## Background
Municipal and industrial fire brigades, which buy by public tender, lose people at refinery, tunnel and warehouse fires. They need a remote-controlled tracked firefighting robot with a water monitor and a camera mast. It goes in ahead of the crew, shows what is there and throws water. We plan for 120 a year. The maker has plate and sheet work, welding, machining and assembly of its own. It buys from foundries, forges, moulders, extruders, printers, gear cutters, coaters and electronics assemblers.

## Goals
- Water: 80 L/s at 1.0 MPa at the nozzle, from a straight jet to a fog of at least 100°.
- Aim: 80° to each side, and from level to 80° up; a 90° sweep within 20 s. It can be aimed by hand if power fails.
- On level ground it must not overturn at any aim, even if the pump opens suddenly.
- Travel: 1.1 m/s, and a 20° ramp without hoses. On level concrete it drags two charged 80 mm hoses, 60 m each.
- Endurance: two hours on scene, 45 minutes of them driving at full load.
- Pictures ahead, astern and along the jet, with sound and gas readings. The operator must see over a 1.4 m obstacle.
- A stop button on the robot halts all motion and water.

## Constraints
- Stowed, with the monitor facing ahead: at most 950 mm wide, 1,750 long and 1,300 high, to fit the brigades' vehicles. At most 700 kg.
- At least 110 mm of clearance under the hull.
- The brigades' hose couplings have a G2 1/2 male thread (ISO 228). Pumps give up to 1.6 MPa at the inlets.
- It charges from the brigades' 48 V chargers.
- It must be fit for flammable gas of group IIB (IEC 60079-0). The upper works are IP65.
- It stands close to fire, and may cool itself with the water supplied.
- No water may stay inside to freeze once the hoses are off.

The designer's answer:

## What the jet does to a light robot

At 1.0 MPa the water leaves at √(2 × 10⁶ / 1,000) = 44.7 m/s, so 80 L/s pushes back with 3.6 kN. I plan on 550 kg and 753 mm of ground contact. With the centre of mass midway, the weight resists tipping with 5.4 kN × 0.376 m = 2.03 kN m. The tilt axis lies 622 mm up, so a level jet gives 2.24 kN m, and the robot goes over.

| Question | Option | Outcome |
|---|---|---|
| Level jet | Ballast, margin 1.3 | 790 kg; the limit is 700 |
| | Lower nozzle, margin 1.3 | axis at 434 mm, under the deck at 455 |
| | **Throttle by elevation** | full flow only from 30° up |
| Nozzle's place | Beside the pan axis, by 165 mm | 0.59 kN m on the pan drive |
| | **In the pan axis's plane** | no recoil torque; needs a loop of pipe |
| Gas | Purged hull | needs a gas supply, and a leak ends the protection |
| | **Flameproof hull** | heavy plate, nothing to run out |
| View over 1.4 m | Fixed mast | breaks the 1.3 m height |
| | **Lifting mast, 500 mm** | stows at 1,172 mm |

A butterfly valve ahead of the monitor stays shut until the controller opens it, so under 30° a sudden pump finds it closed or throttled. At 30° the tipping moment is 3.12 × 0.622 - 1.80 × 0.44 = 1.15 kN m. Level, the nozzle gets 0.55 MPa: 1.98 × 0.622 = 1.23 kN m. Both stay under 2.03. Aimed sideways, the outer tread edge is 410 mm out, which is better still. A lost signal cuts the valve's power, and its spring shuts it in 3 s.

## Water from hose to fog

The bore is 72 mm, which means 19.6 m/s. Losses are estimated at 0.45 MPa, so the inlets need 1.45 of their 1.6. A 100 mm bore would cut the bends' loss to about a quarter, but both swivels would grow with it.

Two inlets with check valves join in a Y piece. The shut valve divides the waterway, so each side has its own automatic drain.

In the nozzle a 120° baffle turns the water outward. The ring between the 80 mm baffle and the 94 mm sleeve is 1,910 mm², good for 85 L/s before losses. Sliding the sleeve back 30 mm frees the fog. A spray head with six 4 mm holes on the pan bend wets the robot.

## Two equal swivels

Pan and tilt share one design: a hollow spindle, two 85 mm bore bearings and a 56-tooth worm wheel. The gearmotor gives 6.5 N m × 56 × 0.44 = 160 N m at 6.4°/s. Tilt needs about 17 kg × 9.81 × 0.25 m = 42 N m, and the recoil line passes through both axes. The single-start worm holds without a brake, and a hexagon on the gear head takes a ratchet.

The tilt bearings have the hardest task. The recoil acts 98 mm beyond the nearer one, and they stand 42 mm apart: 8.4 kN on one and 12.0 on the other, against 30 kN static. Water thrust is about 6 kN, against 7.5. Pins in a groove end the travel at 95° each way in pan, and at -5° and 92° in tilt.

## A hull that holds an explosion

Three chambers hold battery management, battery, and drives with controls. They are designed for 0.7 MPa and tested at 1.05. The lid is 14.5 mm thick. Over the largest opening, as a clamped plate, it sees 0.31 × 1.05 × 388² / 14.5² = 233 MPa, against 355. Inside the seal the test lifts it with 436 kN, or 6.4 kN a screw on average over 68 M10 screws. The 16 screws inside the seal have bonded washers. Between them and the chambers, 12.5 mm of flat joint remains as flame path.

## Tracks, arms and drives

Each side has four sprung wheel stations on a bolted rail. The rear springs are 109 N/mm and the middle ones 24, because recoil loads the tail.

Each 2 kW motor turns its sprocket through 25:1: 147 N m, 440 at peak. At the 105 mm pitch radius the pair pulls 2.8 kN at 1.32 m/s, and 8.4 at peak. The 20° ramp needs 2.4 kN even at 620 kg, with 5% rolling resistance. At peak the overhung sprocket puts 4.2 × 96 / 44.5 = 9 kN on the outer 6208 bearing, against about 19 kN static. The 40 mm shaft sees 35 MPa in torsion, and the gearbox is rated for 500 N m.

The mast actuator gives 500 N for less than 140 N of weight. The sleeve's gives 600 N; its need is to be measured.

## Materials and processes at 120 a year

| Pieces | Material | Process, and what it asks |
|---|---|---|
| Hull, lid, rails | S355 | laser, fold, weld; the hull's joint face skimmed after welding |
| Cover | DC01, 2 mm | laser, fold; 8 mm outside bends, open seams |
| Arms, rockers | cast steel | investment cast, bored; six arms share one casting |
| Wheels, axles | C45 | turned |
| Drive shafts; sprockets | 42CrMo4; wear steel | turned; laser |
| Spring brackets, roller posts | 6061 | milled |
| Riser, Y piece, bends | A356 | sand cast round cores; 7 to 8 mm pipe wall |
| Spindles; swivel housings | 304; 6061 | turned; milled |
| Worm wheels; worms | phosphor bronze; 42CrMo4 | hobbed; turned, hardened and ground |
| Nozzle barrel, body, sleeve, baffle | 6061 | turned; all but the body hard anodised |
| Mast column and tube; guides | 6063; acetal | sawn; milled |
| Mast head, nose | A356 | investment cast |

Tracks, motors, gearboxes, actuators, valves, bearings, battery, cameras, radios and all certified cable entries are bought.

## Cables and the stop circuit

Cables leave the hull through potted bushings (the aerials' through their posts), and pass the bulkheads in flameproof glands. One 14-core cable rises from a post on the deck and loops to a box under the tilt swivel, which leaves it free to follow the pan. Inside the mast's housing a second loop follows the lift. The stop button cuts the supply to the coils of the main contactor and of the motor relay. All seven drives lose power, and the water valve shuts.

## Building and opening it

The hull is welded and machined first. Drive units, complete rails and tracks follow, then electrics, lid, pipework, mast column, rear cover, monitor, mast and front cover. Middle deck and bonnet part at the pan axis, so they come off with the monitor in place. For work inside, the lid is hoisted by four eyes with monitor, pipework and mast on it; its cables are unplugged from below. Hands reach under it there, and a hoist alone could let it drop. So at 200 mm four props from the service kit (not in the model yet) go in at the corners, and the lid is set down on them, 170 mm above the hull's frame. The hoist stays hooked on against tipping, and only then are the cables unplugged. Each prop is a 24 mm bar of 6061, too soft to scratch the joint faces. It has an 8 mm pin for the frame's screw hole, a 10 mm pin for the lid's, and a side handle that keeps fingers out from under the edge. With its pins it is 170 + 12 + 10 = 192 mm long, so it passes under the hoisted lid. The load is under 150 kg: if only two props bore it, each would carry 0.74 kN, or 2 MPa on its 357 mm² shoulder.

## Check against the brief

- 80 L/s at 1.0 MPa: not shown from 30° up, since the losses are estimated; **missed below that**. The losses have to be summed fitting by fitting and the flow tested; above 0.60 MPa the bore must grow. For the buyer: are 80 × √0.55 = 59 L/s enough from a level jet? More needs feet that fold out behind and to both sides. The model doesn't have them, and their mass, room and grip have to be worked out: all 80 L/s push a level robot back with 3.6 / 5.4 = 0.67 of its weight, which wet concrete may not hold.
- Fog: 120° by geometry; to be tested.
- Aim: met, 95° each side and -5 to 92°. A 90° sweep takes 14 s. By hand: met, 14 turns of the ratchet for 90°. But without power the spring has shut the water off. For the buyer: must the jet go on then? The valve has no hand opening yet.
- Overturning: met by calculation as long as the centre of mass lies no more than 70 mm aft of midway; to be weighed. There the weight resists with 5.4 × 0.306 = 1.65 kN m, 1.3 times the 1.15 × 1.6 / 1.45 = 1.27 of a 30° jet with 1.6 MPa at the inlets. If it lies further aft, the valve must throttle more. The nose is estimated to rise about 4° at 30° elevation; to be tested.
- Speed 1.32 m/s and ramp: met by calculation.
- Hoses: to be tested. At a friction of 0.4 they need 2.6 kN and the rolling 0.3, together about 2.9, just over the rated pull. At 0.5 it would be 2.6 × 0.5 / 0.4 + 0.3 = 3.55 kN, or 1.27 times that pull. The peak is 8.4, and 60 m take 60 / 1.32 = 45 s, so the overload is brief; the motors' heat is to be measured. So is the grip on wet concrete: the hoses take 2.6 / 5.4 = 0.48 of the weight, or 0.60 at the higher friction, and the jet at 30° needs 3.12 / (5.4 + 1.80) = 0.43. If the tracks slip, they need a grippier tread.
- Endurance: met by calculation, 4.8 kW (100 A) × 0.75 h + 0.26 × 1.25 = 3.9 kWh of 4.8 when new; under 82% of that the battery must be replaced.
- Views, sound and gas: met; the raised cameras stand at 1,617 mm.
- Stop: by the circuit all seven drives lose power; that the spring shuts the valve in 3 s against full flow is to be tested.
- Size: met, 830 × 1,550 × 1,172 mm. Clearance: met, 125 mm.
- Mass: planned at 550 kg. A sum by assemblies gives about 620, still under 700; to be weighed.
- Hose thread: met, both sockets are G2 1/2. 48 V charging: not shown. The 13 cells in series take at most 13 × 4.2 = 54.6 V, so the brigades must be asked for their chargers' end voltage and plug. Holding 1.6 MPa at the inlets: to be tested.
- Gas group, IP65, heat and draining: to be tested. Gas detector, range sensor, microphone, headlamps and the mast's cameras have no explosion protection specified yet, and need certified types. The spray's valve must stay open while it drains, or water stands above its ball.

Weak spots: the jet dips only 5°, because the camera under the barrel would meet the tracks. Pressure in hand at the inlets is only 0.15 MPa. The worm wheels' wear is unproven. The cooling spray has a hand valve, so it must be opened before the robot goes in, and it runs only while the water valve is open. Opening the hull needs a hoist and the four props, and the bonded washers are renewed each time.

design.py (build123d, millimetres) builds the pieces and their assembly, and ends with product, the parts list, where each made piece names the folder of its shop programs. Its other words: bodies: what moves as one, the first standing still; joins: how the copies of a body hold; joints: a tree, each at 0 in the pose drawn; stops: copies that meet at the end of a range; loops: pins that close a linkage; couples: gears, screws, belts and cables; rolls: how it runs on the floor; springs: their two ends; order: each copy with the way it comes from, and how far; show: about six seconds of the product at work; along: threaded on before the wire is fixed; bends: pressed aside as the other moves; carries: the load of its use; yearly: how many are made in a year; spec: the ratings, loads, sizes and flows of such a product; drives: what moves each axis; tools: tool points with their payload; harnesses: wires and cables with their ends, holds and runs, cut to length. Part 1 of 5:

FILE: design.py
"""Tracked firefighting robot with a water monitor and a camera mast. x is its left, y its tail, z up."""
import math
from collections import defaultdict

from build123d import *


UP, DOWN, LEFT, RIGHT, REAR, FRONT = (0, 0, 1), (0, 0, -1), (1, 0, 0), (-1, 0, 0), (0, 1, 0), (0, -1, 0)
BOTH = (1, -1)


def polar(radius, angle, *rest):
    return (radius * math.cos(math.radians(angle)), radius * math.sin(math.radians(angle)), *rest)


def circle_of(pcd, angles, *rest):
    return [polar(pcd / 2, a, *rest) for a in angles]


def square_of(x, y, *rest):
    return [(i * x, j * y, *rest) for i in BOTH for j in BOTH]


# Fasteners: pitch and clearance hole (ISO 261, ISO 273), hexagon across flats (ISO 4032)
PITCH = {3: 0.5, 4: 0.7, 5: 0.8, 6: 1, 8: 1.25, 10: 1.5, 12: 1.75, 16: 2}
CLEAR = {3: 3.4, 4: 4.5, 5: 5.5, 6: 6.6, 8: 9, 10: 11, 12: 13.5}
FLATS = {4: 7, 5: 8, 6: 10, 8: 13, 10: 16, 12: 18, 16: 24, 20: 30, 25: 32}
G_HALF, G_HALF_PITCH = 20.955, 1.814  # ISO 228 G1/2
G_QUARTER, G_QUARTER_PITCH, G_QUARTER_CORE = 13.157, 1.337, 11.8  # ISO 228 G1/4
INLET_THREAD, INLET_PITCH = 75.184, 2.309  # ISO 228 G2 1/2
CROSS, SIX = (45, 135, 225, 315), range(0, 360, 60)
SEAT, END_FLOAT = 0.01, 0.2  # turning journals are k6 and dowels m6; the outer rings slide, and a pair has end float
WHEEL_SEAT, ROLLER_SEAT, DRIVE_SEAT, WORM_SEAT, SWIVEL_SEAT = 52, 35, 80, 32, 120  # H7, for bearings 6205, 6003, 6208, 7201 B and 61917

# Hull: three flameproof chambers (IEC 60079-1) for an explosion of 7 bar, tested at 10.5. The skimmed frame and lid make a flat flame path round each;
# entries are threaded, and a welded boss makes each screw hole blind
HULL_X, HULL_FRONT, HULL_REAR, HULL_BOTTOM, HULL_TOP = 242, -570, 480, 125, 344
CHIN_Y, CHIN_Z = -530, 220
FLOOR_T, SIDE_T, LID_T, FRAME_T, FLOOR_BEND = 10, 12, 14.5, 22, 24  # lid and frame are machined from plate of 15 and 25
INNER_X, FLOOR_Z, LID_Z = HULL_X - SIDE_T, HULL_BOTTOM + FLOOR_T, HULL_TOP - LID_T
FRAME_Z = LID_Z - FRAME_T
BULKHEADS_Y, BULKHEAD_GLANDS, GLAND_Z = (-384, 40), (45, 0, -45), 292
OUTER_GLAND, OUTER_GLAND_Z = 20, 290  # a bulkhead's two outer entries are M20 x 1.5 (IEC 60423), and low enough for a socket under the frame
POWER_LEAD_D = 11  # a 25 mm2 silicone single core of class 5, at its thickest
HATCH_X, HATCHES = 200, ((-528, -402), (-366, 22), (58, 444))
TOOLING_HOLES = [(s * x, y) for x in (75, 165) for s in BOTH for y in BULKHEADS_Y]  # the bulkheads close them
SEAL_X, SEAL_FRONT, SEAL_REAR, SEAL_R = 210, -538, 450, 30
CORD, GROOVE_W, GROOVE_DEEP = 3, 4.2, 2.3  # O-ring cord and its groove, ISO 3601-2
LID_EDGE_X, LID_ROW_X, LID_ENDS_Y = 227, (52, 97, 142, 187), (-555, 467)  # the rows leave a gap for the feed pipe
LID_EDGE_Y = (*range(LID_ENDS_Y[0], BULKHEADS_Y[0], 57), *range(BULKHEADS_Y[0], HATCHES[-1][1], 53), LID_ENDS_Y[1])
LID_ROWS = dict(zip(LID_ENDS_Y, (LID_ROW_X[::2], LID_ROW_X)))
COVERED_SCREWS = [(s * x, LID_ENDS_Y[1]) for x in LID_ROW_X[:2] for s in BOTH]  # a driver reaches them through the tail deck
RIM_SCREWS = [(s * LID_EDGE_X, y) for s in BOTH for y in LID_EDGE_Y] + [(s * x, y) for y, row in LID_ROWS.items() for x in row for s in BOTH]
CROSS_BAR_X = (56, *LID_ROW_X[1:])  # the water valve's lower screws pass between the inner heads
CROSS_BAR_SCREWS = [(s * x, y) for y in BULKHEADS_Y for x in CROSS_BAR_X for s in BOTH]  # inside the lid's seal, so each has a bonded washer
WASHER_SEAT, SEALING_T = 17.3, 1.5  # a bonded washer lies flush in a seat that centres its lip on the hole
EYE_BOLTS = [(s * 180, y) for s in BOTH for y in (-345, 190)]  # round the centre of gravity of the lid and all that stands on it
BUSHINGS = {"monitor": (66, 165), "mast": (66, 215), "nose": (-66, 165)}
BLIND_D, BLIND_L = 20, 14
BAR_L, BAR_W, BAR_T, BAR_HOLE, RIB_T = 160, 15, 30, 65, 25  # the ribs lie under the holes' lines and are as high as the bars
BAR_Z = FLOOR_Z + BAR_T
TAIL_BUSHING, ISOLATOR, CHARGE_PORT, TOW_Z = (0, 286), (35, 225), (-48, 225), 170  # on the rear wall (x, z)

# Running gear: centres are (y, z)
TRACK_X, TRACK_W, TRACK_LINKS, BELT_T, LUG_H, HORN_H, CORD_DEPTH = 340, 150, 45, 14, 13, 18, 6
WHEEL_D, IDLER_D, ROLLER_D, WHEEL_GAP, RIM_Z, WEB_Z, CAP_Z = 130, 148, 86, 28.5, 64, 42, 68
WHEEL_Z = LUG_H + BELT_T + WHEEL_D / 2
STATION, ARM_RUN, PIVOT_Z = 215, 137, 224
PIVOTS_Y = [-312 + k * STATION for k in range(3)]
ROCKER_PIVOT, FRONT_WHEEL, IDLER, SPROCKET = (-409, 189), (-498, WHEEL_Z), (-578, 284), (398, 205)
ROLLERS_Y, ROLLER_Z = (-125, 125), 371
SAGS = ((200, 100, 290), (-430, 110, 290))  # arcs (y, z, radius) that the stiff top run takes
SPROCKET_TEETH, SPROCKET_ROOT, SPROCKET_TIP, SPROCKET_T, SPROCKET_PCD, HUB_PILOT = 11, 99, 111, 20, 88, 64
BOSS_D, BOSS_W, HUB_D, JOURNAL, BUSH_D, PIN_SPIGOT = 88, 54, 72, 30, 36, 50
PIVOT_CAP_PCD, HUB_CAP_PCD, ROLLER_CAP_PCD = 68, 50, 40
DROOP, FRONT_DROOP, REAR_DROOP, BUMP = 12, 6, 4, 10  # each spring stays seated at its arm's droop
STOP_R, STOP_D, STOP_L, STOP_SUNK, PIVOT_D, PIVOT_PLAY = 31, 12, 36, 25, 84, 0.12  # pressing the bushes in takes 0.05 of the play
ARM_NIPPLE, ROCKER_NIPPLE = -90, -20  # the way that each pivot's grease nipple points
RAIL_T, RAIL_Y, RAIL_Z = 12, (-462, 268), (138, 328)
RAIL_X = HULL_X + RAIL_T
RAIL_BOLTS = [(-330, 156), (-368, 243), (-248, 225), (-85, 156), (-35, 265), (130, 156), (180, 265)]
EYE_Z, STRUT, EYE_SEAT, EYE_T, EYE_LEAD, STRUT_SLOPE = 302, 150, 25, 14, 8, 17
COILS = {"Front spring": (46, 7, 6, 110), "Spring": (46, 6, 8.5, 128), "Rear spring": (48, 8, 6, 110)}  # outside, wire, active coils, free length: 69, 24 and 109 N/mm
STRUT_TUBE, STRUT_ROD, GUIDE_BUSH, BUFFER_D, BUFFERS = 92, 100, (16, 18, 25), 26, {"Buffer": 16, "Front buffer": 25}
FRONT_EYE_Y = -323
EYES_Y = [y + ARM_RUN - EYE_LEAD for y in PIVOTS_Y]
ROCKER_EYE = (FRONT_EYE_Y - polar(STRUT, STRUT_SLOPE)[0], EYE_Z - polar(STRUT, STRUT_SLOPE)[1])
BRACKET_FACE, BRACKET_WALL, BRACKET_DOWEL_Z, LEG_W, LEG_BOLTS = 17.5, 32, 6, 36, (-26, -48)  # wall, dowels and leg
DOWEL_FLOAT = 1  # each bracket's rear dowel stands in a slot of the rail, 12 H7 high, with this room fore and aft
BRACKETS, OTHER_EYE = ("Long bracket", "Short bracket", "Short bracket"), {"Long bracket": FRONT_EYE_Y - EYES_Y[0], "Short bracket": -70}
POST_BOLTS, POST_BOLT_Z = (-12, 12), -79
ROCKER_T, FORK_GAP, FORK_ANGLE, FORK_ROOT, FORK_WEB = 24, 64, 120, -109, 18
FORK_HALF, FORK_TIP, FORK_PIN = 60, (48, 47), (-27, -50)  # the pin stands behind the idler, where no guide horn passes
FORK_PIN_L = 50  # captive between the idler wheels, as the stop pins are under their arms
TENSION, TENSION_L = (-15, 20), 64  # a new track is taut at 4, and the rest takes up 22 mm of stretch
BLOCK_TAIL = FORK_ROOT + 10 - TENSION[0]

# Drive
SHAFT_D, SLEEVE_PILOT, SLEEVE_PCD, SLEEVE_FLANGE, GEAR_RATIO = 40, 96, 120, 14, 25
SLEEVE_D, SLEEVE_RING, HUB_RING, SLIP = 152, 136, 50, 0.05
SPOT_D, SPOT, SLEEVE_END, GEAR_END = 176, 0.5, -7, -8  # the wall is faced on both sides, and clamped with the two spigots 1 apart
DRIVE_RACES, DRIVE_RACE_W, COLLAR_D, FLAME_PATH, FLAME_GAP = (SLEEVE_END, 37.5), 18, 48, 25, 0.2  # flame path round a shaft, IEC 60079-1
HUB_START = DRIVE_RACES[1] + DRIVE_RACE_W
DRIVE_KEY, DRIVE_KEYWAY = 12, 23.3  # DIN 6885
MOTOR_X, MOTOR_FACE, MOTOR_L = 156, 300, 212
MOTOR_FRAME, MOTOR_PCD, MOTOR_PILOT, MOTOR_SHAFT = 130, 145, 110, 57  # the 130 servo frame: four M8, spigot h7, shaft 22

# Cover, nose and tail
DECK_Z, SHOULDER_Z, SHOULDER_X, NOSE_TOP, STEP_Y, CHEEKS_Y, TAIL_X = 455, 433, 214, 417, -320, (-370, 390), 177
DECK_CORNERS, DECK_FLARE, DECK_FOOT = ((142, -306), (168, -276), (112, HULL_REAR)), 17, SHOULDER_Z + 1.3
BONNET_PANEL = ((125, 30), (110, 240))  # half widths, and how far down the bonnet they lie
COVER_T, COVER_R, COVER_GAP, COVER_WASHER, DECK_SEAM = 2, 8, 1, 1.6, 135  # steel sheet; water drains through its seams
SKIRT_X, SKIRT_Z, SKIRT_SCREWS_Y, SKIRT_SCREW_Z = HULL_X + COVER_T, (331, 350), (-355, -198, 14, 226), LID_Z + LID_T / 2
COVER_POSTS = [(s * x, y) for x, y in ((120, -240), (82, 8), (100, 110), (105, 170), (70, 426)) for s in BOTH]
DECK_GLAND, TRUNK_POST_H, ANTENNAS = (124, -88), 50, ((-165, 430), (120, 430))
NOSE_X, NOSE_TOP_X, NOSE_BOTTOM, NOSE_DEPTH, NOSE_RAISE, FITTINGS_Z = 160, 146, 262, 26, 8, 383
HEADLAMP_X, MICROPHONE_X, RANGER_X, NOSE_BOLT = 95, -32, 32, (140, 295)
NOSE_THREADS = ((HEADLAMP_X, 36), (-HEADLAMP_X, 36), (RANGER_X, 30), (MICROPHONE_X, 18))  # pitch 1.5
TAIL_T, SHELF_Z, TAIL_BOLTS, TAIL_BOLT_Z, TAIL_UNIT = 4, 296, (-120, -75, 75, 120), FRAME_Z + FRAME_T / 2, (190, 535)
KEEPER_BOLT = (82, 428)

# Waterway
BORE, PIPE_OD, TUBE_OD, TUBE_WALL, PIPE_Z, FACE_RING, PILOT = 72, 86, 88.9, 3, 396, 85, 80
RISER_W, RISER_TOP, RISER_FEET, FEET_X, FEET_T, ELBOW_R, RISER_STOCK = 146, 448, (88, 55), 100, 20, 56, 3.5
WAFER_BORE, WAFER_L, WAFER_DRIVE = 78, 46, (-193, -103, -165, 34)  # DN80, face to face to EN 558 series 20; the actuator's x and y
PIPE_SEAT = TUBE_OD + 0.4
PIPE_FLANGE, PIPE_FLANGE_T, PIPE_BOLT, PIPE_END, Y_FLANGE = 100, 10, 40, 525, 136
INLET_RISE, INLET_SPREAD, Y_STEM, Y_BRANCH, BRANCH_OD, BRANCH_BORE, SOCKET_L = 8, 25, 50, 125, 76, 62, 62
GASKET_Z, GASKET_T, RELEASE_Z, RELEASE = 34, 3, 114, 14
DRAIN_Y, DRAIN_D, DRAIN_L = 502, 18, 25
RISER_DRAIN_Z, SUMP_Y, SUMP_Z, SUMP_D = PIPE_Z - WAFER_BORE / 2, 36, 19, 25  # the monitor drains forward from a cored sump in the elbow's floor
BLEED_D = 1.5  # lets the pressure out from between the check valves and the shut water valve
INLET_BAR = 16  # the rating; full flow needs about 14.5, of which check valves, water valve and bends take 4.5

# Swivel, the same for pan and tilt: z runs with the water from the spindle's flange
PAN_Y, TILT_AHEAD, TILT_Z, TILT, TILT_X = -110, 75, 622, 38, -165
RISER_BOLTS = [(x, PAN_Y + y) for x, y in square_of(*RISER_FEET)]
SWIVEL_D, SWIVEL_L, FLANGE_T, FLANGE_PCD, FLANGE_ANGLES = 148, 100, 12, 126, (-125, -75, -25, 25, 75, 125)
HOUSING_Z, LID_TOP, LID_PCD, LID_ANGLES = (13, 68), 80, 134, range(55, 271, 43)
SPINDLE_D, RACE_W, RACES_Z, RACE_SHOULDER = 85, 18, (16, 58), 108  # bearing 61917: 30 kN static, 7.5 kN of thrust
SEAL_D, SEAL_Z, SEAL_GAP, LINER_D, LINER_Z = 82, 88, 0.2, 86, (85, 95.5)  # the nose moves 0.14 at most under the jet
MODULE, WHEEL_TEETH, WORM_D, WORM_Z, WORM_HALF, TOOTH_W, BACKLASH = 2, 56, 25, 46, 18, 16, 0.1
LEAD_ANGLE = math.degrees(math.asin(MODULE / WORM_D))
WORM_LEAD = math.pi * MODULE / math.cos(math.radians(LEAD_ANGLE))
WHEEL_PD = WHEEL_TEETH * WORM_LEAD / math.pi
WORM_X, WORM_BOX, WORM_END, WORM_BOLT = round((WHEEL_PD + WORM_D) / 2, 1), 44, 55, 16
WHEEL_HUB_D, WHEEL_HUB_W, WHEEL_KEY, WHEEL_KEY_L, WHEEL_KEYWAY = 97, RACES_Z[1] - RACES_Z[0] - RACE_W, 8, 22, 46.2  # DIN 6885
WHEEL_OD, THROAT_R = 119, 15  # the throat is a little wider than the worm, which lets the grease in
WORM_SHIM = 1  # peeled from 1.6 until the worm has 0.03 of end play at most
WORM_FLAT, WORM_FLAT_Z = 4, (-81, -58)  # for the motor
PAN_SWING, ELEVATION, DOG_PCD, DOG_D, DOG_L = 95, (-5, 92), 134, 8, 20  # pins in the spindle's flange meet the ends of a groove under the housing
DOGS = {"pan": (90,), "tilt": (180 - PAN_SWING - ELEVATION[0], 180 + PAN_SWING - ELEVATION[1])}
DOG_HOLES = sorted({*DOGS["pan"], *DOGS["tilt"]})
WORM_NIPPLE = (WORM_X + WORM_BOX / 2, 0, WORM_Z)
BOX_BOLTS, BOX_PAD = ((14, 26), (14, 52)), 75
WEEP, WEEP_D = (0, SWIVEL_D / 2, 78.8), 3  # what passes the swivel's O-ring runs out here, ahead of the bearings
RISE_R, RISE_TURN, LOOP_X = TILT_Z - RISER_TOP - SWIVEL_L, 36, -183
LOOP_Y = polar(RISE_R, RISE_TURN)[1] + RISE_R - polar(RISE_R, RISE_TURN)[0]
LOOP_R, SPRAY_X, SPRAY_BOSS = (LOOP_Y + TILT_AHEAD) / 2, LOOP_X + 8, 56
OUTLET_R, OUTLET_L, OUTLET_D, OUTLET_PCD = -TILT_X - SWIVEL_L, 88, 124, 106

# Nozzle: z runs along the jet from the tilt axis, y is up from the barrel
BARREL_D, BARREL_STEP, NOZZLE_THREAD, SPIDER_Z, SLIDE_D, SLEEVE_FLAT, STROKE = 90, 138, 85, 276, 94, 55, 30
GRIP_D, GRIP_W, GRIP_Z, GRIP_R, FOG_TEETH, FOG_PCD, FOG_ANGLE = 120, 36, (342, 424), 6.5, 24, 116, 120
SPIDER_T, SLIDE_GROOVE, FOG_SCREWS = 20, 419, (0, 120, 240)
CLAMP_Z, CLAMP_BOLT, CLAMP_TOP, STAND_BOLT = (198, 228), 55, 60, 13
CLAMP_MID = sum(CLAMP_Z) / 2
ACTUATOR_Y, ACTUATOR_TURN, LUG_Z, LUG_BOLT, LUG_TOP = 88, -30, (404, 418), 10, 98
LAMP_Y, LAMP_Z, LAMP_FLAT, LAMP_BOLTS = 150, (96, 208), 40, (152, 182)
JET_CAMERA_Y, HOOD_END, HOOD_BOLT, CAN_D = -112, 308, (38, 24), 62
HOOD_SCREWS, VISOR_L = [(JET_CAMERA_Y + s * 15, 242) for s in BOTH], 14
HOOD_LOCKS, SADDLE_CLIP, STAND_CLIP = (270, 286), (50, -112, CLAMP_MID), (22, 80, 167)

# Mast
MAST, COLUMN, COLUMN_WALL, COLUMN_TOP, MAST_TUBE, MAST_WALL, LIFT = (95, 305), 70, 5, 1015, 50, 3, 500
FOOT_Z, TUBE_Z, HEAD_Z, HEAD_PLATE_T, TUBE_R, CONDUIT_D = HULL_TOP + 12, 380, 1055, 8, 6, 16
FOOT_BOLTS = [(70, 252), (165, 252), (165, 392), (135, 392)]
LIFT_AT, LIFT_BOLT, GUIDE_BOLT = (85, 368), 16, 14
HEAD_X, HEAD_Y, HEAD_CAMERA = (30, 158), (196, 392), (94, 1117)
HEAD_SCREW, HEAD_SCREW_WAY = (HEAD_X[1] - 11, HEAD_Y[0] + 14, 1085), Vector(28, -22).normalized()
HEAD_BOLTS = [(x, y) for x in (39, 149) for y in (245, 345)]
CASE_X, CASE_Y, CASE_FLARE, CASE_Z, CASE_T = (130, 190), (250, 392), (222, 860, 930), SHOULDER_Z + 1, 2
CASE_SPACERS = [(380, z) for z in (500, 650, 800, 990)] + [(238, 985)]
CAP_H, CAP_SEAM, CAP_SEAM_Y = 32, 2, 280
WALL_CLIP, SLIDER_PIN = (370, 765), 55
WALL_BOLTS, CAP_BOLTS, DETECTOR_BOLTS, CONDUIT_AT, CONDUIT_Z = (480, 640, 800), (262, 350), (838, 972), (143, 272), 520

# Electrics
BATTERY_Y, BATTERY_H, BATTERY_FOOT = (-362, 18), 120, 188
BATTERY_MID = sum(BATTERY_Y) / 2
BMS_Y, BAY_BARS_Y, PLATE_T, TRAY_Z = -465, (120, 330), 4, 274
PLATE_Z, TRAY_TOP = BAR_Z + PLATE_T, TRAY_Z + PLATE_T
FUSE, CONTACTOR, CONVERTER, MINUS_STUD = (62, 195), (0, 282), (-45, 188), (16, 190)
FIXINGS = {"Fuse holder": [(0, 36), (0, -36)], "Contactor": [(34, 0), (-34, 0)], "Converter": [(0, 52), (0, -52)], "Minus stud": [(0, 37), (0, -37)],
           "Servo controller": [(0, 66), (0, -66)], "Radio": [(38, 0), (-38, 0)], "Tail unit": [(0, 32), (0, -32)], "Gas detector": [(0, 67), (0, -67)]}
CONTROLLER, RADIO = (148, 250), (146, 358)
BOARD_W, BOARD_L, BOARD_T, BOARD_Y, BOARD_LIFT = 170, 110, 1.6, 385, 8
BOARD_HOLES = [(x, y) for x in (-80, 0, 80) for y in (-50, 50)]
EDGE_PLUGS, PLUG_ROW = {"J10": (-60, 3.86), "J4": (-26, 0), "J5": (-13, 0), "J8": (28, 6.86), "J9": (60, 2.36)}, -46  # Micro-Fit: x, and its pegs each side of it


# ---------------------------------------------------------------- sketches and features

ON_BASE, UNDER_TOP = (Align.CENTER, Align.CENTER, Align.MIN), (Align.CENTER, Align.CENTER, Align.MAX)
CUT = Mode.SUBTRACT


def level(z):
    return Plane.XY.offset(z)


def outline(plane, *corners):
    """A polygon on the plane; a corner (u, v, r) is rounded."""
    with BuildSketch(plane) as sketch:
        Polygon(*[c[:2] for c in corners], align=None)
        for u, v, radius in (c for c in corners if len(c) == 3):
            fillet(sketch.vertices().sort_by_distance((u, v, 0))[0], radius)
    return sketch.sketch


def mirrored(*corners):
    """The corners of one half, and the same on the other side of u = 0."""
    return [*corners, *[(-c[0], *c[1:]) for c in reversed(corners)]]


def panel(plane, u0, u1, v0, v1, *radius):
    return outline(plane, (u0, v0, *radius), (u1, v0, *radius), (u1, v1, *radius), (u0, v1, *radius))


def section(*corners):
    """Half the section of a round piece, by (diameter, z); a corner (d, z, c) is chamfered."""
    spots, points = [Vector(c[0] / 2, c[1]) for c in corners], []
    for k, (corner, spot) in enumerate(zip(corners, spots)):
        neighbours = (spots[k - 1], spots[(k + 1) % len(spots)])
        points += [spot + (n - spot).normalized() * corner[2] for n in neighbours] if len(corner) == 3 else [spot]
    return outline(Plane.XZ, *[(p.X, p.Y) for p in points])


def ring(inside, outside, z0, z1, *edge):
    """The section of a plain ring, with its edges chamfered if asked."""
    return section((inside, z0, *edge), (outside, z0, *edge), (outside, z1, *edge), (inside, z1, *edge))


def hexagon(plane, flats):
    with BuildSketch(plane) as sketch:
        RegularPolygon(flats / 2, 6, major_radius=False)
    return sketch.sketch


def mouths(points, out):
    return Locations(*[Plane(origin=p, z_dir=out).location for p in points])


def block(x0, x1, y0, y1, z0, z1, mode=Mode.ADD):
    with Locations(((x0 + x1) / 2, (y0 + y1) / 2, (z0 + z1) / 2)):
        Box(abs(x1 - x0), abs(y1 - y0), abs(z1 - z0), mode=mode)


def boss(points, out, d, height):
    with mouths(points, out):
        Cylinder(d / 2, height, align=ON_BASE)


def drill(points, out, d, depth, sink=0):
    """Holes from faces that look along out; sink is the diameter of a 90 degree countersink or lead-in."""
    with mouths(points, out):
        Cylinder(d / 2, depth, align=UNDER_TOP, mode=CUT)
        if sink:
            Cone(d / 2, sink / 2, (sink - d) / 2, align=UNDER_TOP, mode=CUT)


def tap(points, out, size, depth, past=3):
    """Blind tapped holes: the tap drill runs some pitches past the thread."""
    drill(points, out, size, depth)
    drill(points, out, round(size - PITCH[size] + 0.01, 1), depth + past * PITCH[size])


def counterbore(points, out, size, depth, sunk):
    """For ISO 4762 screws."""
    drill(points, out, CLEAR[size], depth)
    drill(points, out, 1.5 * size + 2, sunk)


def countersink(points, out, size, depth):
    """For ISO 10642 screws."""
    drill(points, out, CLEAR[size], depth, 2.24 * size)


def face_groove(point, out, bore=FACE_RING):
    """The groove for the O-ring of a flange."""
    plane = Plane(origin=point, z_dir=out)
    revolve(plane * ring(bore - 1, bore - 1 + 2 * GROOVE_W, -GROOVE_DEEP, 0), Axis(point, out), mode=CUT)


def key_outline(plane, length, width):
    with BuildSketch(plane) as sketch:
        SlotOverall(length, width, rotation=90)
    return sketch.sketch


def keyseat(d, z, length, width, depth):
    """A seat for a DIN 6885 A key, on the +x side of a shaft along z."""
    extrude(key_outline(Plane((d / 2, 0, z), REAR, LEFT), length, width), -depth, mode=CUT)


def inside_corners(part):
    """The sharp hollow edges of a casting, which get a fillet."""
    normals = defaultdict(list)
    for face in part.faces():
        for edge in face.edges():
            normals[edge].append(face.normal_at(edge @ 0.5))
    return [edge for edge in part.edges() if normals[edge][0].dot(normals[edge][-1]) < 0.9 and edge.is_interior]


def facet(*points):
    """The plane through three points."""
    a, b, c = map(Vector, points)
    return Plane(origin=a, z_dir=(b - a).cross(c - a))


def facets(*points, about=0):
    """A facet and its mirror image on the other side of x = about."""
    return [facet(*[(about + s * x, y, z) for x, y, z in points]) for s in BOTH]


def faceted(planes, heart, inset=0, radius=0):
    """The solid round the point heart that the planes bound, set in by inset, its edges rounded."""
    with BuildPart() as part:
        with Locations(heart):
            Box(3000, 3000, 3000)
        for plane in planes:
            out = plane.z_dir if plane.z_dir.dot(Vector(heart) - plane.origin) < 0 else -plane.z_dir
            split(bisect_by=Plane(origin=plane.origin - out * inset, z_dir=out), keep=Keep.BOTTOM)
        if radius:
            fillet(part.edges(), radius - inset)
    return part.part


def meet(a, b, c):
    """The corner of three planes."""
    return c.intersect(a.intersect(b))


def folded(*facings):
    """A folded piece of the cover, by the corners of its outer faces. Each face is bent from the first that it borders on, and leaves a seam to the others."""
    facings = [[Vector(p) for p in corners] for corners in facings]
    flats = [Face(Wire.make_polygon(corners)) for corners in facings]
    inward = [f.normal_at() * math.copysign(1, f.normal_at().dot(Vector(0, 0, HULL_TOP) - f.center())) for f in flats]
    folds = {}
    for k in range(len(facings)):
        for j in range(k):
            edge = [p for p in facings[k] if p in facings[j]]
            if len(edge) == 2:
                hinge, share = (edge[1] - edge[0]).normalized(), math.tan(math.radians(inward[j].get_angle(inward[k])) / 2)
                setback = COVER_T * share + 0.3 if k in folds else COVER_R * share
                for own, other in ((k, j), (j, k)):
                    away = (inward[other] - inward[own] * inward[own].dot(inward[other])).normalized()
                    start = Plane(edge[0] + away * setback, hinge, away)
                    flats[own] = flats[own].split(start)
                folds.setdefault(k, (j, start))
    with BuildPart() as part:
        for flat, way_in in zip(flats, inward):
            extrude(flat, COVER_T, way_in)
        for k, (j, start) in folds.items():
            axis = Axis(start.origin + inward[j] * COVER_R, inward[j].cross(inward[k]))
            spokes = [[Vector(v) - axis.position for v in flats[n].vertices()] for n in (j, k)]
            spans = [sorted(p.dot(axis.direction) for p in side if p.cross(axis.direction).length < COVER_R + 1e-4) for side in spokes]
            ends = (max(span[0] for span in spans) + COVER_GAP, min(span[-1] for span in spans) - COVER_GAP)
            revolve(panel(Plane(start.origin, inward[j], inward[j].cross(axis.direction)), 0, COVER_T, *ends), axis, inward[j].get_angle(inward[k]))
    return part.part


# ---------------------------------------------------------------- hull

def hull_profile(inset):
    """The hull's side view from the top of the nose round to the top of the tail."""
    radius = FLOOR_BEND + FLOOR_T - inset
    slope = math.atan2(CHIN_Z - HULL_BOTTOM, CHIN_Y - HULL_FRONT)
    return [(HULL_FRONT + inset, FRAME_Z), (HULL_FRONT + inset, CHIN_Z + inset * math.tan(math.pi / 4 - slope / 2), radius),
            (CHIN_Y + inset * math.tan(slope / 2), HULL_BOTTOM + inset, radius), (HULL_REAR - inset, HULL_BOTTOM + inset, radius), (HULL_REAR - inset, FRAME_Z)]


def make_hull_floor():
    with BuildPart() as part:
        extrude(outline(Plane.YZ, *hull_profile(0), *hull_profile(FLOOR_T)[::-1]), INNER_X, both=True)
        drill([(s * NOSE_BOLT[0], HULL_FRONT, NOSE_BOLT[1]) for s in BOTH], FRONT, 8, FLOOR_T)
        drill([(x, HULL_REAR, z) for x, z in (TAIL_BUSHING, ISOLATOR, CHARGE_PORT)], REAR, 25, FLOOR_T)  # M25 x 1.5
    return part.part


def hull_side_blank():
    with BuildPart() as part:
        extrude(outline(Plane.XY, *hull_profile(0)), SIDE_T)
        drill([(*SPROCKET, SIDE_T)], UP, SLEEVE_PILOT, SIDE_T)
    return part.part


def make_hull_side():
    with BuildPart() as part:
        add(hull_side_blank())
        drill([(SPROCKET[0] + u, SPROCKET[1] + v, SIDE_T) for u, v in circle_of(SLEEVE_PCD, CROSS)], UP, CLEAR[10], SIDE_T)
        drill([(*p, SIDE_T) for p in RAIL_BOLTS], UP, 10, SIDE_T)
        for z, out in ((0, DOWN), (SIDE_T, UP)):
            drill([(*SPROCKET, z)], out, SPOT_D, SPOT)
    return part.part


def make_bulkhead():
    with BuildPart() as part:
        extrude(outline(level(-FLOOR_T / 2), *mirrored((INNER_X - 8, FLOOR_Z), (INNER_X, FLOOR_Z + 8), (INNER_X, FRAME_Z))), FLOOR_T)
        drill([(BULKHEAD_GLANDS[1], GLAND_Z, FLOOR_T / 2)], UP, 16, FLOOR_T)  # M16 x 1.5
        drill([(x, OUTER_GLAND_Z, FLOOR_T / 2) for x in BULKHEAD_GLANDS[::2]], UP, OUTER_GLAND, FLOOR_T)
        for x in (-BAR_HOLE, BAR_HOLE):  # welded tight round the ribs
            block(x - RIB_T / 2 - 0.2, x + RIB_T / 2 + 0.2, FLOOR_Z, BAR_Z, -FLOOR_T, FLOOR_T, CUT)
    return part.part


def seal_line(z, grow):
    return panel(level(z), -SEAL_X - grow, SEAL_X + grow, SEAL_FRONT - grow, SEAL_REAR + grow, SEAL_R + grow)


def make_hull_frame():
    with BuildPart() as part:
        block(-HULL_X, HULL_X, HULL_FRONT, HULL_REAR, 0, FRAME_T)
        extrude(seal_line(FRAME_T, GROOVE_W / 2) - seal_line(FRAME_T, -GROOVE_W / 2), -GROOVE_DEEP, mode=CUT)
        for front, rear in HATCHES:
            extrude(panel(Plane.XY, -HATCH_X, HATCH_X, front, rear, 20), FRAME_T, mode=CUT)
        drill([(*p, FRAME_T) for p in TOOLING_HOLES], UP, 6, FRAME_T)
        tap([(*p, FRAME_T) for p in RIM_SCREWS + CROSS_BAR_SCREWS], UP, 10, 13, past=2)  # a bottoming tap: a third of the diameter stays under the drill's point
        tap([(x, HULL_REAR, TAIL_BOLT_Z - FRAME_Z) for x in TAIL_BOLTS], REAR, 8, 15)
    return part.part


def make_lid():
    with BuildPart() as part:
        extrude(panel(Plane.XY, -HULL_X, HULL_X, HULL_FRONT, HULL_REAR, 3), LID_T)
        countersink([(*p, LID_T) for p in RIM_SCREWS], UP, 10, LID_T)
        drill([(*p, LID_T) for p in CROSS_BAR_SCREWS], UP, CLEAR[10], LID_T)
        drill([(*p, LID_T) for p in CROSS_BAR_SCREWS], UP, WASHER_SEAT, SEALING_T)
        drill([(*p, LID_T) for p in BUSHINGS.values()], UP, 25, LID_T)  # M25 x 1.5
        drill([(*p, LID_T) for p in ANTENNAS], UP, 16, LID_T)  # M16 x 1.5
        drill([(*p, LID_T) for p in RISER_BOLTS + EYE_BOLTS], UP, 10, LID_T)
        drill([(*p, LID_T) for p in COVER_POSTS + FOOT_BOLTS], UP, 8, LID_T)
        for s in BOTH:
            tap([(s * HULL_X, y, LID_T / 2) for y in SKIRT_SCREWS_Y], (s, 0, 0), 5, 8)
    return part.part


def make_floor_bar():
    with BuildPart() as part:
        Box(BAR_L, BAR_W, BAR_T, align=ON_BASE)
        tap([(s * BAR_HOLE, 0, BAR_T) for s in BOTH], UP, 6, 12)
    return part.part


def make_floor_rib():
    """Runs from chin to tail through both bulkheads, and carries the battery, its manager and the power plate."""
    with BuildPart() as part:
        extrude(outline(Plane.XY, *hull_profile(FLOOR_T)), RIB_T)
        split(bisect_by=across(BAR_Z))
        tap([(y, BAR_Z, RIB_T / 2) for y in (BMS_Y, *BAY_BARS_Y)], REAR, 6, 12)
        drill([(y, z, x - BAR_HOLE + RIB_T / 2) for x, y, z in fixings("Fuse holder", FUSE, BAR_Z)], REAR, 7, 2)  # room for the tips of the fuse holder's screws
    return part.part


def make_blind_boss():
    """Welded all round inside the hull, behind a tapped hole."""
    with BuildPart() as part:
        revolve(section((0, 0), (BLIND_D, 0), (BLIND_D, BLIND_L, 1), (0, BLIND_L)), Axis.Z)
        drill([(0, 0, 0)], DOWN, CLEAR[10], 8.5)
    return part.part


def make_tow_eye():
    with BuildPart() as part:
        extrude(outline(level(-SIDE_T / 2), *mirrored((55, 0), (30, 85, 28))), SIDE_T)
        drill([(0, 50, SIDE_T / 2)], UP, 32, SIDE_T)
    return part.part


# ---------------------------------------------------------------- cover, nose and tail

COVER_FRONT, COVER_REAR = HULL_FRONT + COVER_GAP, HULL_REAR - COVER_GAP
BONNET = Plane((0, STEP_Y, SHOULDER_Z), LEFT, (0, SHOULDER_Z - NOSE_TOP, COVER_FRONT - STEP_Y))  # y runs down it, z into it
FLANK = facet((SKIRT_X, 0, SKIRT_Z[1]), (SKIRT_X, 1, SKIRT_Z[1]), (SHOULDER_X, 0, SHOULDER_Z))
DECK_EDGE = Plane((*DECK_CORNERS[1], DECK_Z), Vector(DECK_CORNERS[2]) - Vector(DECK_CORNERS[1]), UP)


def across(y):
    return Plane.XZ.offset(-y)


def on_side(s, *corners):
    return [(s * x, y, z) for x, y, z in corners]


def skirt(front, rear):
    return [(SKIRT_X, front, SKIRT_Z[1]), (SKIRT_X, rear, SKIRT_Z[1]), (SKIRT_X, rear, SKIRT_Z[0]), (SKIRT_X, front, SKIRT_Z[0])]


def skirt_screws(s, stations):
    return [(s * SKIRT_X, y, SKIRT_SCREW_Z) for y in stations]


def make_bonnet():
    apron = skirt(CHEEKS_Y[0], STEP_Y)
    brow, chin, back = (NOSE_TOP_X, COVER_FRONT, NOSE_TOP), (NOSE_X, COVER_FRONT, HULL_TOP + COVER_GAP), (SHOULDER_X, STEP_Y, SHOULDER_Z)
    crease = meet(facet(apron[0], chin, brow), FLANK, BONNET)
    sides = [on_side(s, *face) for s in BOTH for face in ((brow, chin, apron[0], crease), (crease, *apron[:2], back), apron)]
    with BuildPart() as part:
        add(folded(mirrored(brow, tuple(crease), back), *sides))
        for s in BOTH:
            drill(skirt_screws(s, SKIRT_SCREWS_Y[:1]), (s, 0, 0), CLEAR[5], COVER_T)
    return part.part


def make_bonnet_panel():
    with BuildPart() as part:
        extrude(outline(Plane.XY, *mirrored(*[(*corner, 12) for corner in BONNET_PANEL])), COVER_T)
    return part.part


def flank(s):
    """Shoulder, side, skirt and rear cheek; the deck's edge laps over the shoulder."""
    front, lap = STEP_Y + COVER_GAP, 8
    apron = skirt(front, CHEEKS_Y[1])
    ridge = [(SHOULDER_X, front, SHOULDER_Z), (SHOULDER_X, CHEEKS_Y[1], SHOULDER_Z), (TAIL_X, COVER_REAR, SHOULDER_Z)]
    inner = [(x + lap, y, SHOULDER_Z) for (x, _), y in zip(DECK_CORNERS, (front, DECK_CORNERS[1][1], COVER_REAR))]
    heel = meet(facet(apron[1], *ridge[1:]), across(COVER_REAR), level(HULL_TOP + 2 * COVER_GAP))
    with BuildPart() as part:
        add(folded(*[on_side(s, *face) for face in ((ridge[0], *apron[:2], ridge[1]), ridge + inner[::-1], apron, (ridge[1], apron[1], heel, ridge[2]))]))
        drill(skirt_screws(s, SKIRT_SCREWS_Y[1:]), (s, 0, 0), CLEAR[5], COVER_T)
        for x, y in (p for p in ANTENNAS if s * p[0] > 0):  # open inward, so that the flank slides off the antenna post
            extrude(panel(level(SHOULDER_Z), *sorted((0, x + s * 14)), y - 14, y + 14, 13), -COVER_T, mode=CUT)
    return part.part


def make_left_flank():
    with BuildPart() as part:
        add(flank(1))
        extrude(panel(level(SHOULDER_Z), 0, CASE_X[1] + 1.5, CASE_Y[0] - 1.5, CASE_Y[1] + 1.5, 4), -COVER_T, mode=CUT)
    return part.part


def make_right_flank():
    return flank(-1)


def deck_wall(a, b):
    """The slanting wall under the deck's edge from a to b, anticlockwise."""
    foot = Vector(a) + (Vector(b) - Vector(a)).normalized().cross(Vector(UP)) * DECK_FLARE
    return facet((*a, DECK_Z), (*b, DECK_Z), (foot.X, foot.Y, DECK_FOOT))


DECK_RIM = mirrored(*DECK_CORNERS[::-1])[::-1]
DECK_WALLS = [deck_wall(a, b) for a, b in zip(DECK_RIM, DECK_RIM[1:])]  # from the right side round the front to the left


def deck(*walls):
    """A length of the raised deck between these planes; the upright ones are its cut edges."""
    rim, foot = ([meet(a, b, level(z)) for a, b in zip(walls, walls[1:] + walls[:1])] for z in (DECK_Z, DECK_FOOT))
    with BuildPart() as part:
        add(folded(rim, *[(rim[k - 1], rim[k], foot[k], foot[k - 1]) for k, wall in enumerate(walls) if abs(wall.z_dir.Z) > 0.1]))
        drill([(0, PAN_Y, DECK_Z)], UP, SWIVEL_D + 6, COVER_T)
        drill([(*p, DECK_Z) for p in COVER_POSTS], UP, 7, COVER_T)
    return part.part


def make_front_deck():
    return deck(*DECK_WALLS, across(PAN_Y - COVER_GAP))


def make_middle_deck():
    with BuildPart() as part:
        add(deck(DECK_WALLS[0], across(PAN_Y), DECK_WALLS[-1], across(DECK_SEAM)))
        drill([(*DECK_GLAND, DECK_Z)], UP, 26, COVER_T)
    return part.part


def make_tail_deck():
    mast_from, mast_to, antenna = (DECK_EDGE.to_local_coords(Vector(p)).X for p in ((CASE_X[0], CASE_Y[0] - 5), (CASE_X[0], CASE_Y[1] + 6), ANTENNAS[1]))
    with BuildPart() as part:
        add(deck(DECK_WALLS[0], across(DECK_SEAM + COVER_GAP), DECK_WALLS[-1], across(COVER_REAR)))
        extrude(panel(level(DECK_Z), MAST[0] - COLUMN / 2 - 5, CASE_X[1], MAST[1] - COLUMN / 2 - 3, CASE_Y[1] + 3, 5), -30, mode=CUT)
        extrude(panel(DECK_EDGE, mast_from, mast_to, -40, 6), -30, mode=CUT)
        extrude(panel(DECK_EDGE, antenna - 14, antenna + 14, -40, 11, 6), -30, mode=CUT)
        drill([(*p, DECK_Z) for p in COVERED_SCREWS], UP, 10, COVER_T)
    return part.part


def make_trunk_post():
    """Carries the monitor's cable up out of the deck; M25 x 1.5 at both ends."""
    top = TRUNK_POST_H
    with BuildPart() as part:
        revolve(section((16, -9), (25, -9, 1), (25, -2), (22.8, -2), (22.8, 0), (40, 0, 0.5), (40, top, 2), (25, top), (25, top - 11), (23.5, top - 11), (23.5, top - 16), (16, top - 16)), Axis.Z)
    return part.part


def make_cover_post():
    top = DECK_Z - COVER_T - HULL_TOP
    with BuildPart() as part:
        revolve(section((0, -11), (8, -11, 0.8), (8, -3), (6.2, -3), (6.2, 0), (18, 0, 0.5), (18, top, 0.5), (0, top)), Axis.Z)
        tap([(0, 0, top)], UP, 6, 14)
        drill([(9, 0, top - 30)], LEFT, 5, 18)  # for a tommy bar
    return part.part


def nose_outline(z, inset):
    return outline(level(z), *mirrored((NOSE_X - inset, NOSE_BOTTOM + inset, 26 - inset), (NOSE_X - inset, HULL_TOP, 60), (NOSE_TOP_X - inset, NOSE_TOP - inset, 12 - inset)))


def nose_casting():
    """Lies on its back: x across, y up, z forward from the hull."""
    face = NOSE_DEPTH + NOSE_RAISE
    with BuildPart() as part:
        extrude(nose_outline(0, 0), NOSE_DEPTH)
        fillet(part.edges().group_by(Axis.Z)[-1], 7)
        loft([outline(level(NOSE_DEPTH), *mirrored((112, 300, 14), (134, NOSE_TOP - 8, 8))), outline(level(face), *mirrored((104, 312, 10), (124, NOSE_TOP - 11, 6)))], ruled=True)
        extrude(nose_outline(0, 5), NOSE_DEPTH - 5, mode=CUT)
        extrude(outline(Plane.XY, *mirrored((100, 318, 8), (120, NOSE_TOP - 14, 6))), face - 8, mode=CUT)
        boss([(s * NOSE_BOLT[0], NOSE_BOLT[1], 0) for s in BOTH], UP, 22, NOSE_DEPTH - 5)
        fillet(inside_corners(part), 1.5)
        counterbore([(s * NOSE_BOLT[0], NOSE_BOLT[1], NOSE_DEPTH) for s in BOTH], UP, 8, NOSE_DEPTH, 14)
    return part.part


def make_nose_panel():
    face = NOSE_DEPTH + NOSE_RAISE
    with BuildPart() as part:
        add(nose_casting())
        for x, thread in NOSE_THREADS:
            drill([(x, FITTINGS_Z, face)], UP, thread, 8)
    return part.part


def make_headlamp_bezel():
    with BuildPart() as part:
        revolve(section((30.1, -12, 0.5), (36, -12, 1), (36, -2.5), (34, -2.5), (34, 0), (42, 0), (42, 4, 2), (30.1, 4, 0.5)), Axis.Z)
    return part.part

def make_tail_plate():
    """Closes the cover, cradles the feed pipe, which lifts out with the lid, and has a shelf each side for stop button and beacon."""
    side, shelf = 225, 100
    with BuildPart() as part:
        extrude(outline(Plane.YZ, (0, DECK_Z), (0, SHELF_Z - TAIL_T, 5 + TAIL_T), (shelf, SHELF_Z - TAIL_T), (shelf, SHELF_Z), (TAIL_T, SHELF_Z, 5), (TAIL_T, DECK_Z)), side, both=True)
        extrude(outline(Plane.XZ, *mirrored((side, 280), (side, 325), (209, HULL_TOP), (TAIL_X, SHOULDER_Z, 4), (DECK_CORNERS[2][0] + DECK_FLARE + 1, SHOULDER_Z), (DECK_CORNERS[2][0], DECK_Z, COVER_R))), -shelf, mode=Mode.INTERSECT)
        extrude(panel(Plane.XZ, -150, 150, 280, 306, 4), -shelf, mode=CUT)
        extrude(key_outline(Plane.XZ.shift_origin((0, 0, DECK_Z)), 2 * (DECK_Z - PIPE_Z) + PIPE_SEAT, PIPE_SEAT), -TAIL_T, mode=CUT)
        drill(keeper_bolts(TAIL_T), REAR, 6, TAIL_T)
        drill([(x, TAIL_T, TAIL_BOLT_Z) for x in TAIL_BOLTS], REAR, CLEAR[8], TAIL_T)
        drill([(s * TAIL_UNIT[0], TAIL_UNIT[1] - HULL_REAR + y, SHELF_Z) for s in BOTH for _, y in FIXINGS["Tail unit"]], UP, 4, TAIL_T)
    return part.part


def keeper_bolts(y):
    return [(s * KEEPER_BOLT[0], y, KEEPER_BOLT[1]) for s in BOTH]


def make_pipe_keeper():
    """Holds the feed pipe down in the tail plate's cradle."""
    half = KEEPER_BOLT[0] + 14
    with BuildPart() as part:
        extrude(panel(Plane.XZ, -half, half, PIPE_Z + 6, DECK_Z, 6), -TAIL_T)
        drill([(0, TAIL_T, PIPE_Z)], REAR, PIPE_SEAT, TAIL_T)
        drill(keeper_bolts(TAIL_T), REAR, CLEAR[6], TAIL_T)
    return part.part


def make_antenna_post():
    with BuildPart() as part:
        revolve(section((10.3, -12), (16, -12, 1), (16, -3), (13.8, -3), (13.8, 0), (25, 0, 0.5), (25, 114, 2), (12, 114), (12, 100), (10.3, 100)), Axis.Z)
    return part.part


# ---------------------------------------------------------------- suspension: x runs to the tail, y up, z across from the track's middle

def make_rail():
    with BuildPart() as part:
        extrude(outline(Plane.XY, (RAIL_Y[0], RAIL_Z[0], 30), (RAIL_Y[1], RAIL_Z[0], 12), (RAIL_Y[1], RAIL_Z[1], 12), (RAIL_Y[0], RAIL_Z[1], 30)), RAIL_T)
        drill([(*p, RAIL_T) for p in [ROCKER_PIVOT] + [(y, PIVOT_Z) for y in PIVOTS_Y]], UP, PIN_SPIGOT + 0.3, RAIL_T)
        drill([(*p, RAIL_T) for p in RAIL_BOLTS], UP, CLEAR[10], RAIL_T)
        drill([(*p, RAIL_T) for p in bracket_dowels()[::2]], UP, STOP_D, RAIL_T)
        with BuildSketch():
            with Locations(*dowel_slots()):
                SlotCenterToCenter(2 * DOWEL_FLOAT, STOP_D)
        extrude(amount=RAIL_T, mode=CUT)
        drill([(*p, RAIL_T) for p in bracket_bolts()], UP, 10, RAIL_T)
        countersink([(*p, RAIL_T) for p in post_bolts()], UP, 8, RAIL_T)  # on both faces, so that one rail serves either side
        countersink([(*p, 0) for p in post_bolts()], DOWN, 8, RAIL_T)
    return part.part


def bracket_dowels():
    return [(y + u, EYE_Z + BRACKET_DOWEL_Z) for y, piece in zip(EYES_Y, BRACKETS) for u in (OTHER_EYE[piece], 0)]


def dowel_slots():
    return bracket_dowels()[1::2]


def bracket_bolts():
    return [(y + OTHER_EYE[piece] / 2, EYE_Z + v) for y, piece in zip(EYES_Y, BRACKETS) for v in LEG_BOLTS]


def post_bolts():
    return [(y + u, ROLLER_Z + POST_BOLT_Z) for y in ROLLERS_Y for u in POST_BOLTS]


def make_pivot_pin():
    root, shoulder, end = RAIL_X - TRACK_X, -BOSS_W / 2 - 2, BOSS_W / 2 + 2.2
    with BuildPart() as part:
        revolve(section((0, root - 8), (PIN_SPIGOT, root - 8, 1), (PIN_SPIGOT, root), (PIVOT_D, root, 0.5), (PIVOT_D, shoulder, 1),
                        (JOURNAL - PIVOT_PLAY, shoulder), (JOURNAL - PIVOT_PLAY, end, 1), (0, end)), Axis.Z)
        tap([(0, 0, end)], UP, 10, 20)
        drill([(s * STOP_R, 0, shoulder) for s in BOTH], UP, STOP_D, STOP_SUNK + 1)
    return part.part


def make_pivot_bush():
    with BuildPart() as part:
        revolve(section((JOURNAL, -22, 0.5), (BUSH_D + 0.05, -22, 1), (BUSH_D + 0.05, 0), (46, 0), (46, 2), (JOURNAL, 2, 0.8)), Axis.Z)
    return part.part


def make_pivot_washer():
    with BuildPart() as part:
        revolve(section((0, 0), (46, 0, 0.5), (46, 8, 1), (0, 8)), Axis.Z)
        countersink([(0, 0, 8)], UP, 10, 8)
    return part.part


def make_pivot_cap():
    with BuildPart() as part:
        revolve(section((0, 11), (50, 11), (50, 0, 0.5), (BOSS_D, 0, 1), (BOSS_D, 14, 1.5), (0, 14)), Axis.Z)
        counterbore(circle_of(PIVOT_CAP_PCD, CROSS, 14), UP, 5, 14, 6)
    return part.part


def bearing_bore(x, y, half, d, width):
    """Seats for two bearings, from both faces, with a shoulder between their outer rings."""
    drill([(x, y, half)], UP, round(d) - 5, 2 * half)
    for s in BOTH:
        drill([(x, y, s * half)], (0, 0, s), d, width + END_FLOAT / 2, d + 1)


def machine_arm(wheel, eye, swing, nipple):
    """What arms and rockers share: pivot bore with its grease way, cap holes and two stop slots on both faces, bearing seats, spring eye."""
    half = BOSS_W / 2
    drill([(*eye, EYE_T / 2)], UP, 10.1, EYE_T)
    bearing_bore(*wheel, half, WHEEL_SEAT, 15)
    for d, depth in ((6, 8), (5, BOSS_D / 2)):
        drill([polar(BOSS_D / 2, nipple, 0)], polar(1, nipple, 0), d, depth)
    for s in BOTH:
        drill([(0, 0, s * half)], (0, 0, s), BUSH_D, BOSS_W, BUSH_D + 1)
        tap(circle_of(PIVOT_CAP_PCD, CROSS, s * half), (0, 0, s), 5, 10)
        for pin in (0, 180):
            extrude(stop_slot(s * half, STOP_R, STOP_D, pin - swing[1], pin - swing[0]), -s * 10, mode=CUT)


def stop_slot(z, radius, pin, start, stop):
    """A curved slot in which a pin travels between two angles."""
    play = math.degrees(0.2 / radius)
    with BuildSketch(level(z)) as sketch:
        with BuildLine(mode=Mode.PRIVATE):
            arc = CenterArc((0, 0), radius, start + play, stop - start - 2 * play)
        SlotArc(arc, pin + 0.4)
    return sketch.sketch


ARM_WHEEL, ARM_EYE = (ARM_RUN, WHEEL_Z - PIVOT_Z), (ARM_RUN - EYE_LEAD, EYE_Z - STRUT - PIVOT_Z)


def arm_casting(stock=0):
    length, half = math.hypot(*ARM_WHEEL), BOSS_W / 2 + stock
    along = Plane((0, 0, 0), (*ARM_WHEEL, 0), UP)
    x, y = ARM_EYE
    with BuildPart() as part:
        extrude(panel(along, 0, length, -16, 16), 16, both=True)
        for s in BOTH:
            extrude(panel(along.offset(s * 16), 54, length - 46, -8, 8, 7), -s * 6, mode=CUT)
        boss([(0, 0, -half)], UP, BOSS_D, 2 * half)
        boss([(*ARM_WHEEL, -half)], UP, HUB_D, 2 * half)
        extrude(outline(Plane.XY, (x - 50, y - 8), (x + 13, y - 40), (x + 13, y + 13, 12), (x - 8, y + 13, 12)), EYE_T / 2, both=True)
        fillet(inside_corners(part), 3)
    return part.part


def make_swing_arm():
    with BuildPart() as part:
        add(arm_casting())
        machine_arm(ARM_WHEEL, ARM_EYE, (-DROOP, BUMP), ARM_NIPPLE)
    return part.part


def make_rear_arm():
    with BuildPart() as part:
        add(arm_casting())
        machine_arm(ARM_WHEEL, ARM_EYE, (-REAR_DROOP, BUMP), ARM_NIPPLE)
    return part.part


def from_rocker(point):
    return (point[0] - ROCKER_PIVOT[0], point[1] - ROCKER_PIVOT[1])


FORK = Plane((*from_rocker(IDLER), 0), polar(1, FORK_ANGLE, 0), UP)


def rocker_casting(stock=0):
    half, (x, y) = BOSS_W / 2 + stock, from_rocker(ROCKER_EYE)
    with BuildPart() as part:
        extrude(outline(Plane.XY, (0, 30), (-90, 36), (-161, -23), (-112, -110), (-70, -120), (20, -30)), ROCKER_T / 2, both=True)
        extrude(outline(FORK, (FORK_ROOT - 30, -FORK_HALF), (-15, -FORK_HALF, 40), (FORK_TIP[0], -FORK_TIP[1], 8), (*FORK_TIP, 8), (-15, FORK_HALF, 40), (-200, FORK_HALF)), ROCKER_T / 2, both=True)
        extrude(panel(FORK, FORK_ROOT, 60, -FORK_GAP / 2 - 0.2, FORK_GAP / 2 + 0.2, 9), ROCKER_T, both=True, mode=CUT)
        extrude(panel(FORK, FORK_ROOT - FORK_WEB - 22, FORK_ROOT - FORK_WEB, -22, 22, 4), ROCKER_T, both=True, mode=CUT)
        boss([(0, 0, -half)], UP, BOSS_D, 2 * half)
        boss([(*from_rocker(FRONT_WHEEL), -half)], UP, HUB_D, 2 * half)
        extrude(outline(Plane.XY, (x - 13, 25), (x + 13, 25), (x + 13, y + 13, 12), (x - 50, y + 13)), EYE_T / 2, both=True)  # the eye's lug braces the loaded prong
        fillet(inside_corners(part), 3)
    return part.part


def make_rocker():
    with BuildPart() as part:
        add(rocker_casting())
        machine_arm(from_rocker(FRONT_WHEEL), from_rocker(ROCKER_EYE), (-BUMP, FRONT_DROOP), ROCKER_NIPPLE)
        drill([FORK.from_local_coords((FORK_ROOT, 0, 0))], FORK.x_dir, 10.2, FORK_WEB)
        drill([FORK.from_local_coords((*FORK_PIN, ROCKER_T / 2))], UP, 6, ROCKER_T)
    return part.part


def make_idler_block():
    """Slides in the rocker's fork along x; a lug on its flanges meets the fork's pin at the outer end."""
    half, tail, lug, nose, flange, reach = BOSS_W / 2, BLOCK_TAIL, FORK_PIN[0] - 3 - TENSION[1], 17, 41, FORK_PIN[1] - 5
    with BuildPart() as part:
        extrude(outline(level(-half), (tail, reach, 4), (lug, reach), (lug, -flange, 8.5), (nose, -flange), (nose, -FORK_GAP / 2, 8.5), (34, -16, 10), (34, 16, 10),
                        (nose, FORK_GAP / 2, 8.5), (nose, flange), (tail, flange, 4)), BOSS_W)
        for s in BOTH:
            block(tail, 40, s * FORK_GAP / 2, s * FORK_HALF, -ROCKER_T / 2 - 0.2, ROCKER_T / 2 + 0.2, CUT)
        bearing_bore(0, 0, half, WHEEL_SEAT, 15)
        drill([(tail, 0, 0)], RIGHT, 12, -tail)
    return part.part


def make_tension_screw():
    """Its tail passes the fork's web; a nut there clamps the hexagon on the web and keeps the setting."""
    with BuildPart() as part:
        revolve(section((0, -FORK_WEB - 11), (10, -FORK_WEB - 11, 1), (10, 1 - FORK_WEB), (7.7, 1 - FORK_WEB), (7.7, 5 - FORK_WEB), (10, 5 - FORK_WEB), (10, 0),
                        (9.5, 0), (9.5, 14), (12, 14), (12, TENSION_L, 1.2), (0, TENSION_L)), Axis.Z)
        extrude(hexagon(Plane.XY, 19), 10)
    return part.part


def make_spring_tube():
    """The upper half of a spring strut; z runs from its eye toward the other."""
    with BuildPart() as part:
        revolve(section((0, -11), (28, -11, 2), (28, EYE_SEAT - 4), (48, EYE_SEAT - 4, 0.5), (48, EYE_SEAT, 0.5), (30, EYE_SEAT), (30, STRUT_TUBE, 2), (0, STRUT_TUBE)), Axis.Z)
        drill([(0, 0, STRUT_TUBE)], UP, GUIDE_BUSH[1] - 1, STRUT_TUBE - 24)  # the rod touches only the bush
        drill([(0, 0, STRUT_TUBE)], UP, GUIDE_BUSH[1], GUIDE_BUSH[2], GUIDE_BUSH[1] + 1)
        for s in BOTH:
            block(s * EYE_T / 2, s * 15, -15, 15, -11, EYE_SEAT - 4, CUT)
        drill([(EYE_T / 2, 0, 0)], LEFT, 10.1, EYE_T)
        drill([(15, 0, STRUT_TUBE - GUIDE_BUSH[2] - 3)], LEFT, 3, 15)  # vent and drain
    return part.part


def spring_rod_blank():
    with BuildPart() as part:
        revolve(section((0, -11), (35, -11, 2), (35, EYE_SEAT - 4), (48, EYE_SEAT - 4, 0.5), (48, EYE_SEAT, 0.5), (15.92, EYE_SEAT), (15.92, STRUT_ROD, 1), (0, STRUT_ROD)), Axis.Z)
    return part.part


def make_spring_rod():
    with BuildPart() as part:
        add(spring_rod_blank())
        block(-EYE_T / 2 - 0.2, EYE_T / 2 + 0.2, -20, 20, -11, 19, CUT)
        drill([(17.5, 0, 0)], LEFT, 10.1, 17.5)
        drill([(0, 0, 0)], LEFT, 8, 17.5)
    return part.part


def make_spring(piece):
    outside, wire = COILS[piece][:2]
    with BuildPart() as part:
        revolve(ring(outside - 2 * wire, outside, 0, STRUT - 2 * EYE_SEAT), Axis.Z)
    return part.part


def spring_bracket(piece):
    """A block on the rail, grooved underneath for the struts' eyes; the same from either end. A dowel behind each eye takes the shear, and two screws in the leg the moment."""
    eyes, middle, back = (OTHER_EYE[piece], 0), OTHER_EYE[piece] / 2, RAIL_X - TRACK_X
    half = 15 - middle
    with BuildPart() as part:
        extrude(outline(Plane.XZ.offset(14), (middle - half, back), (middle + half, back), (middle + half, BRACKET_FACE, 3), (middle - half, BRACKET_FACE, 3)), -40)
        extrude(panel(Plane.XZ.offset(14), middle - half + 24, middle + half - 24, back + BRACKET_WALL, -20, 10), -40, mode=CUT)
        block(middle - LEG_W / 2, middle + LEG_W / 2, LEG_BOLTS[-1] - 12, -14, back, back + BRACKET_WALL)
        block(middle - half, middle + half, -14, 18, -EYE_T / 2 - 0.2, EYE_T / 2 + 0.2, CUT)
        drill([(x, 0, BRACKET_FACE) for x in eyes], UP, 10.1, BRACKET_FACE)
        drill([(x, 0, 0) for x in eyes], UP, 8, 22)
        drill([(x, 0, 0) for x in eyes], UP, 6.8, 26)
        drill([(x, BRACKET_DOWEL_Z, back) for x in eyes], DOWN, STOP_D, STOP_SUNK + 1, STOP_D + 1)
        drill([(middle, y, back) for y in LEG_BOLTS], DOWN, CLEAR[10], BRACKET_WALL)
    return part.part


def make_long_bracket():
    return spring_bracket("Long bracket")


def make_short_bracket():
    return spring_bracket("Short bracket")
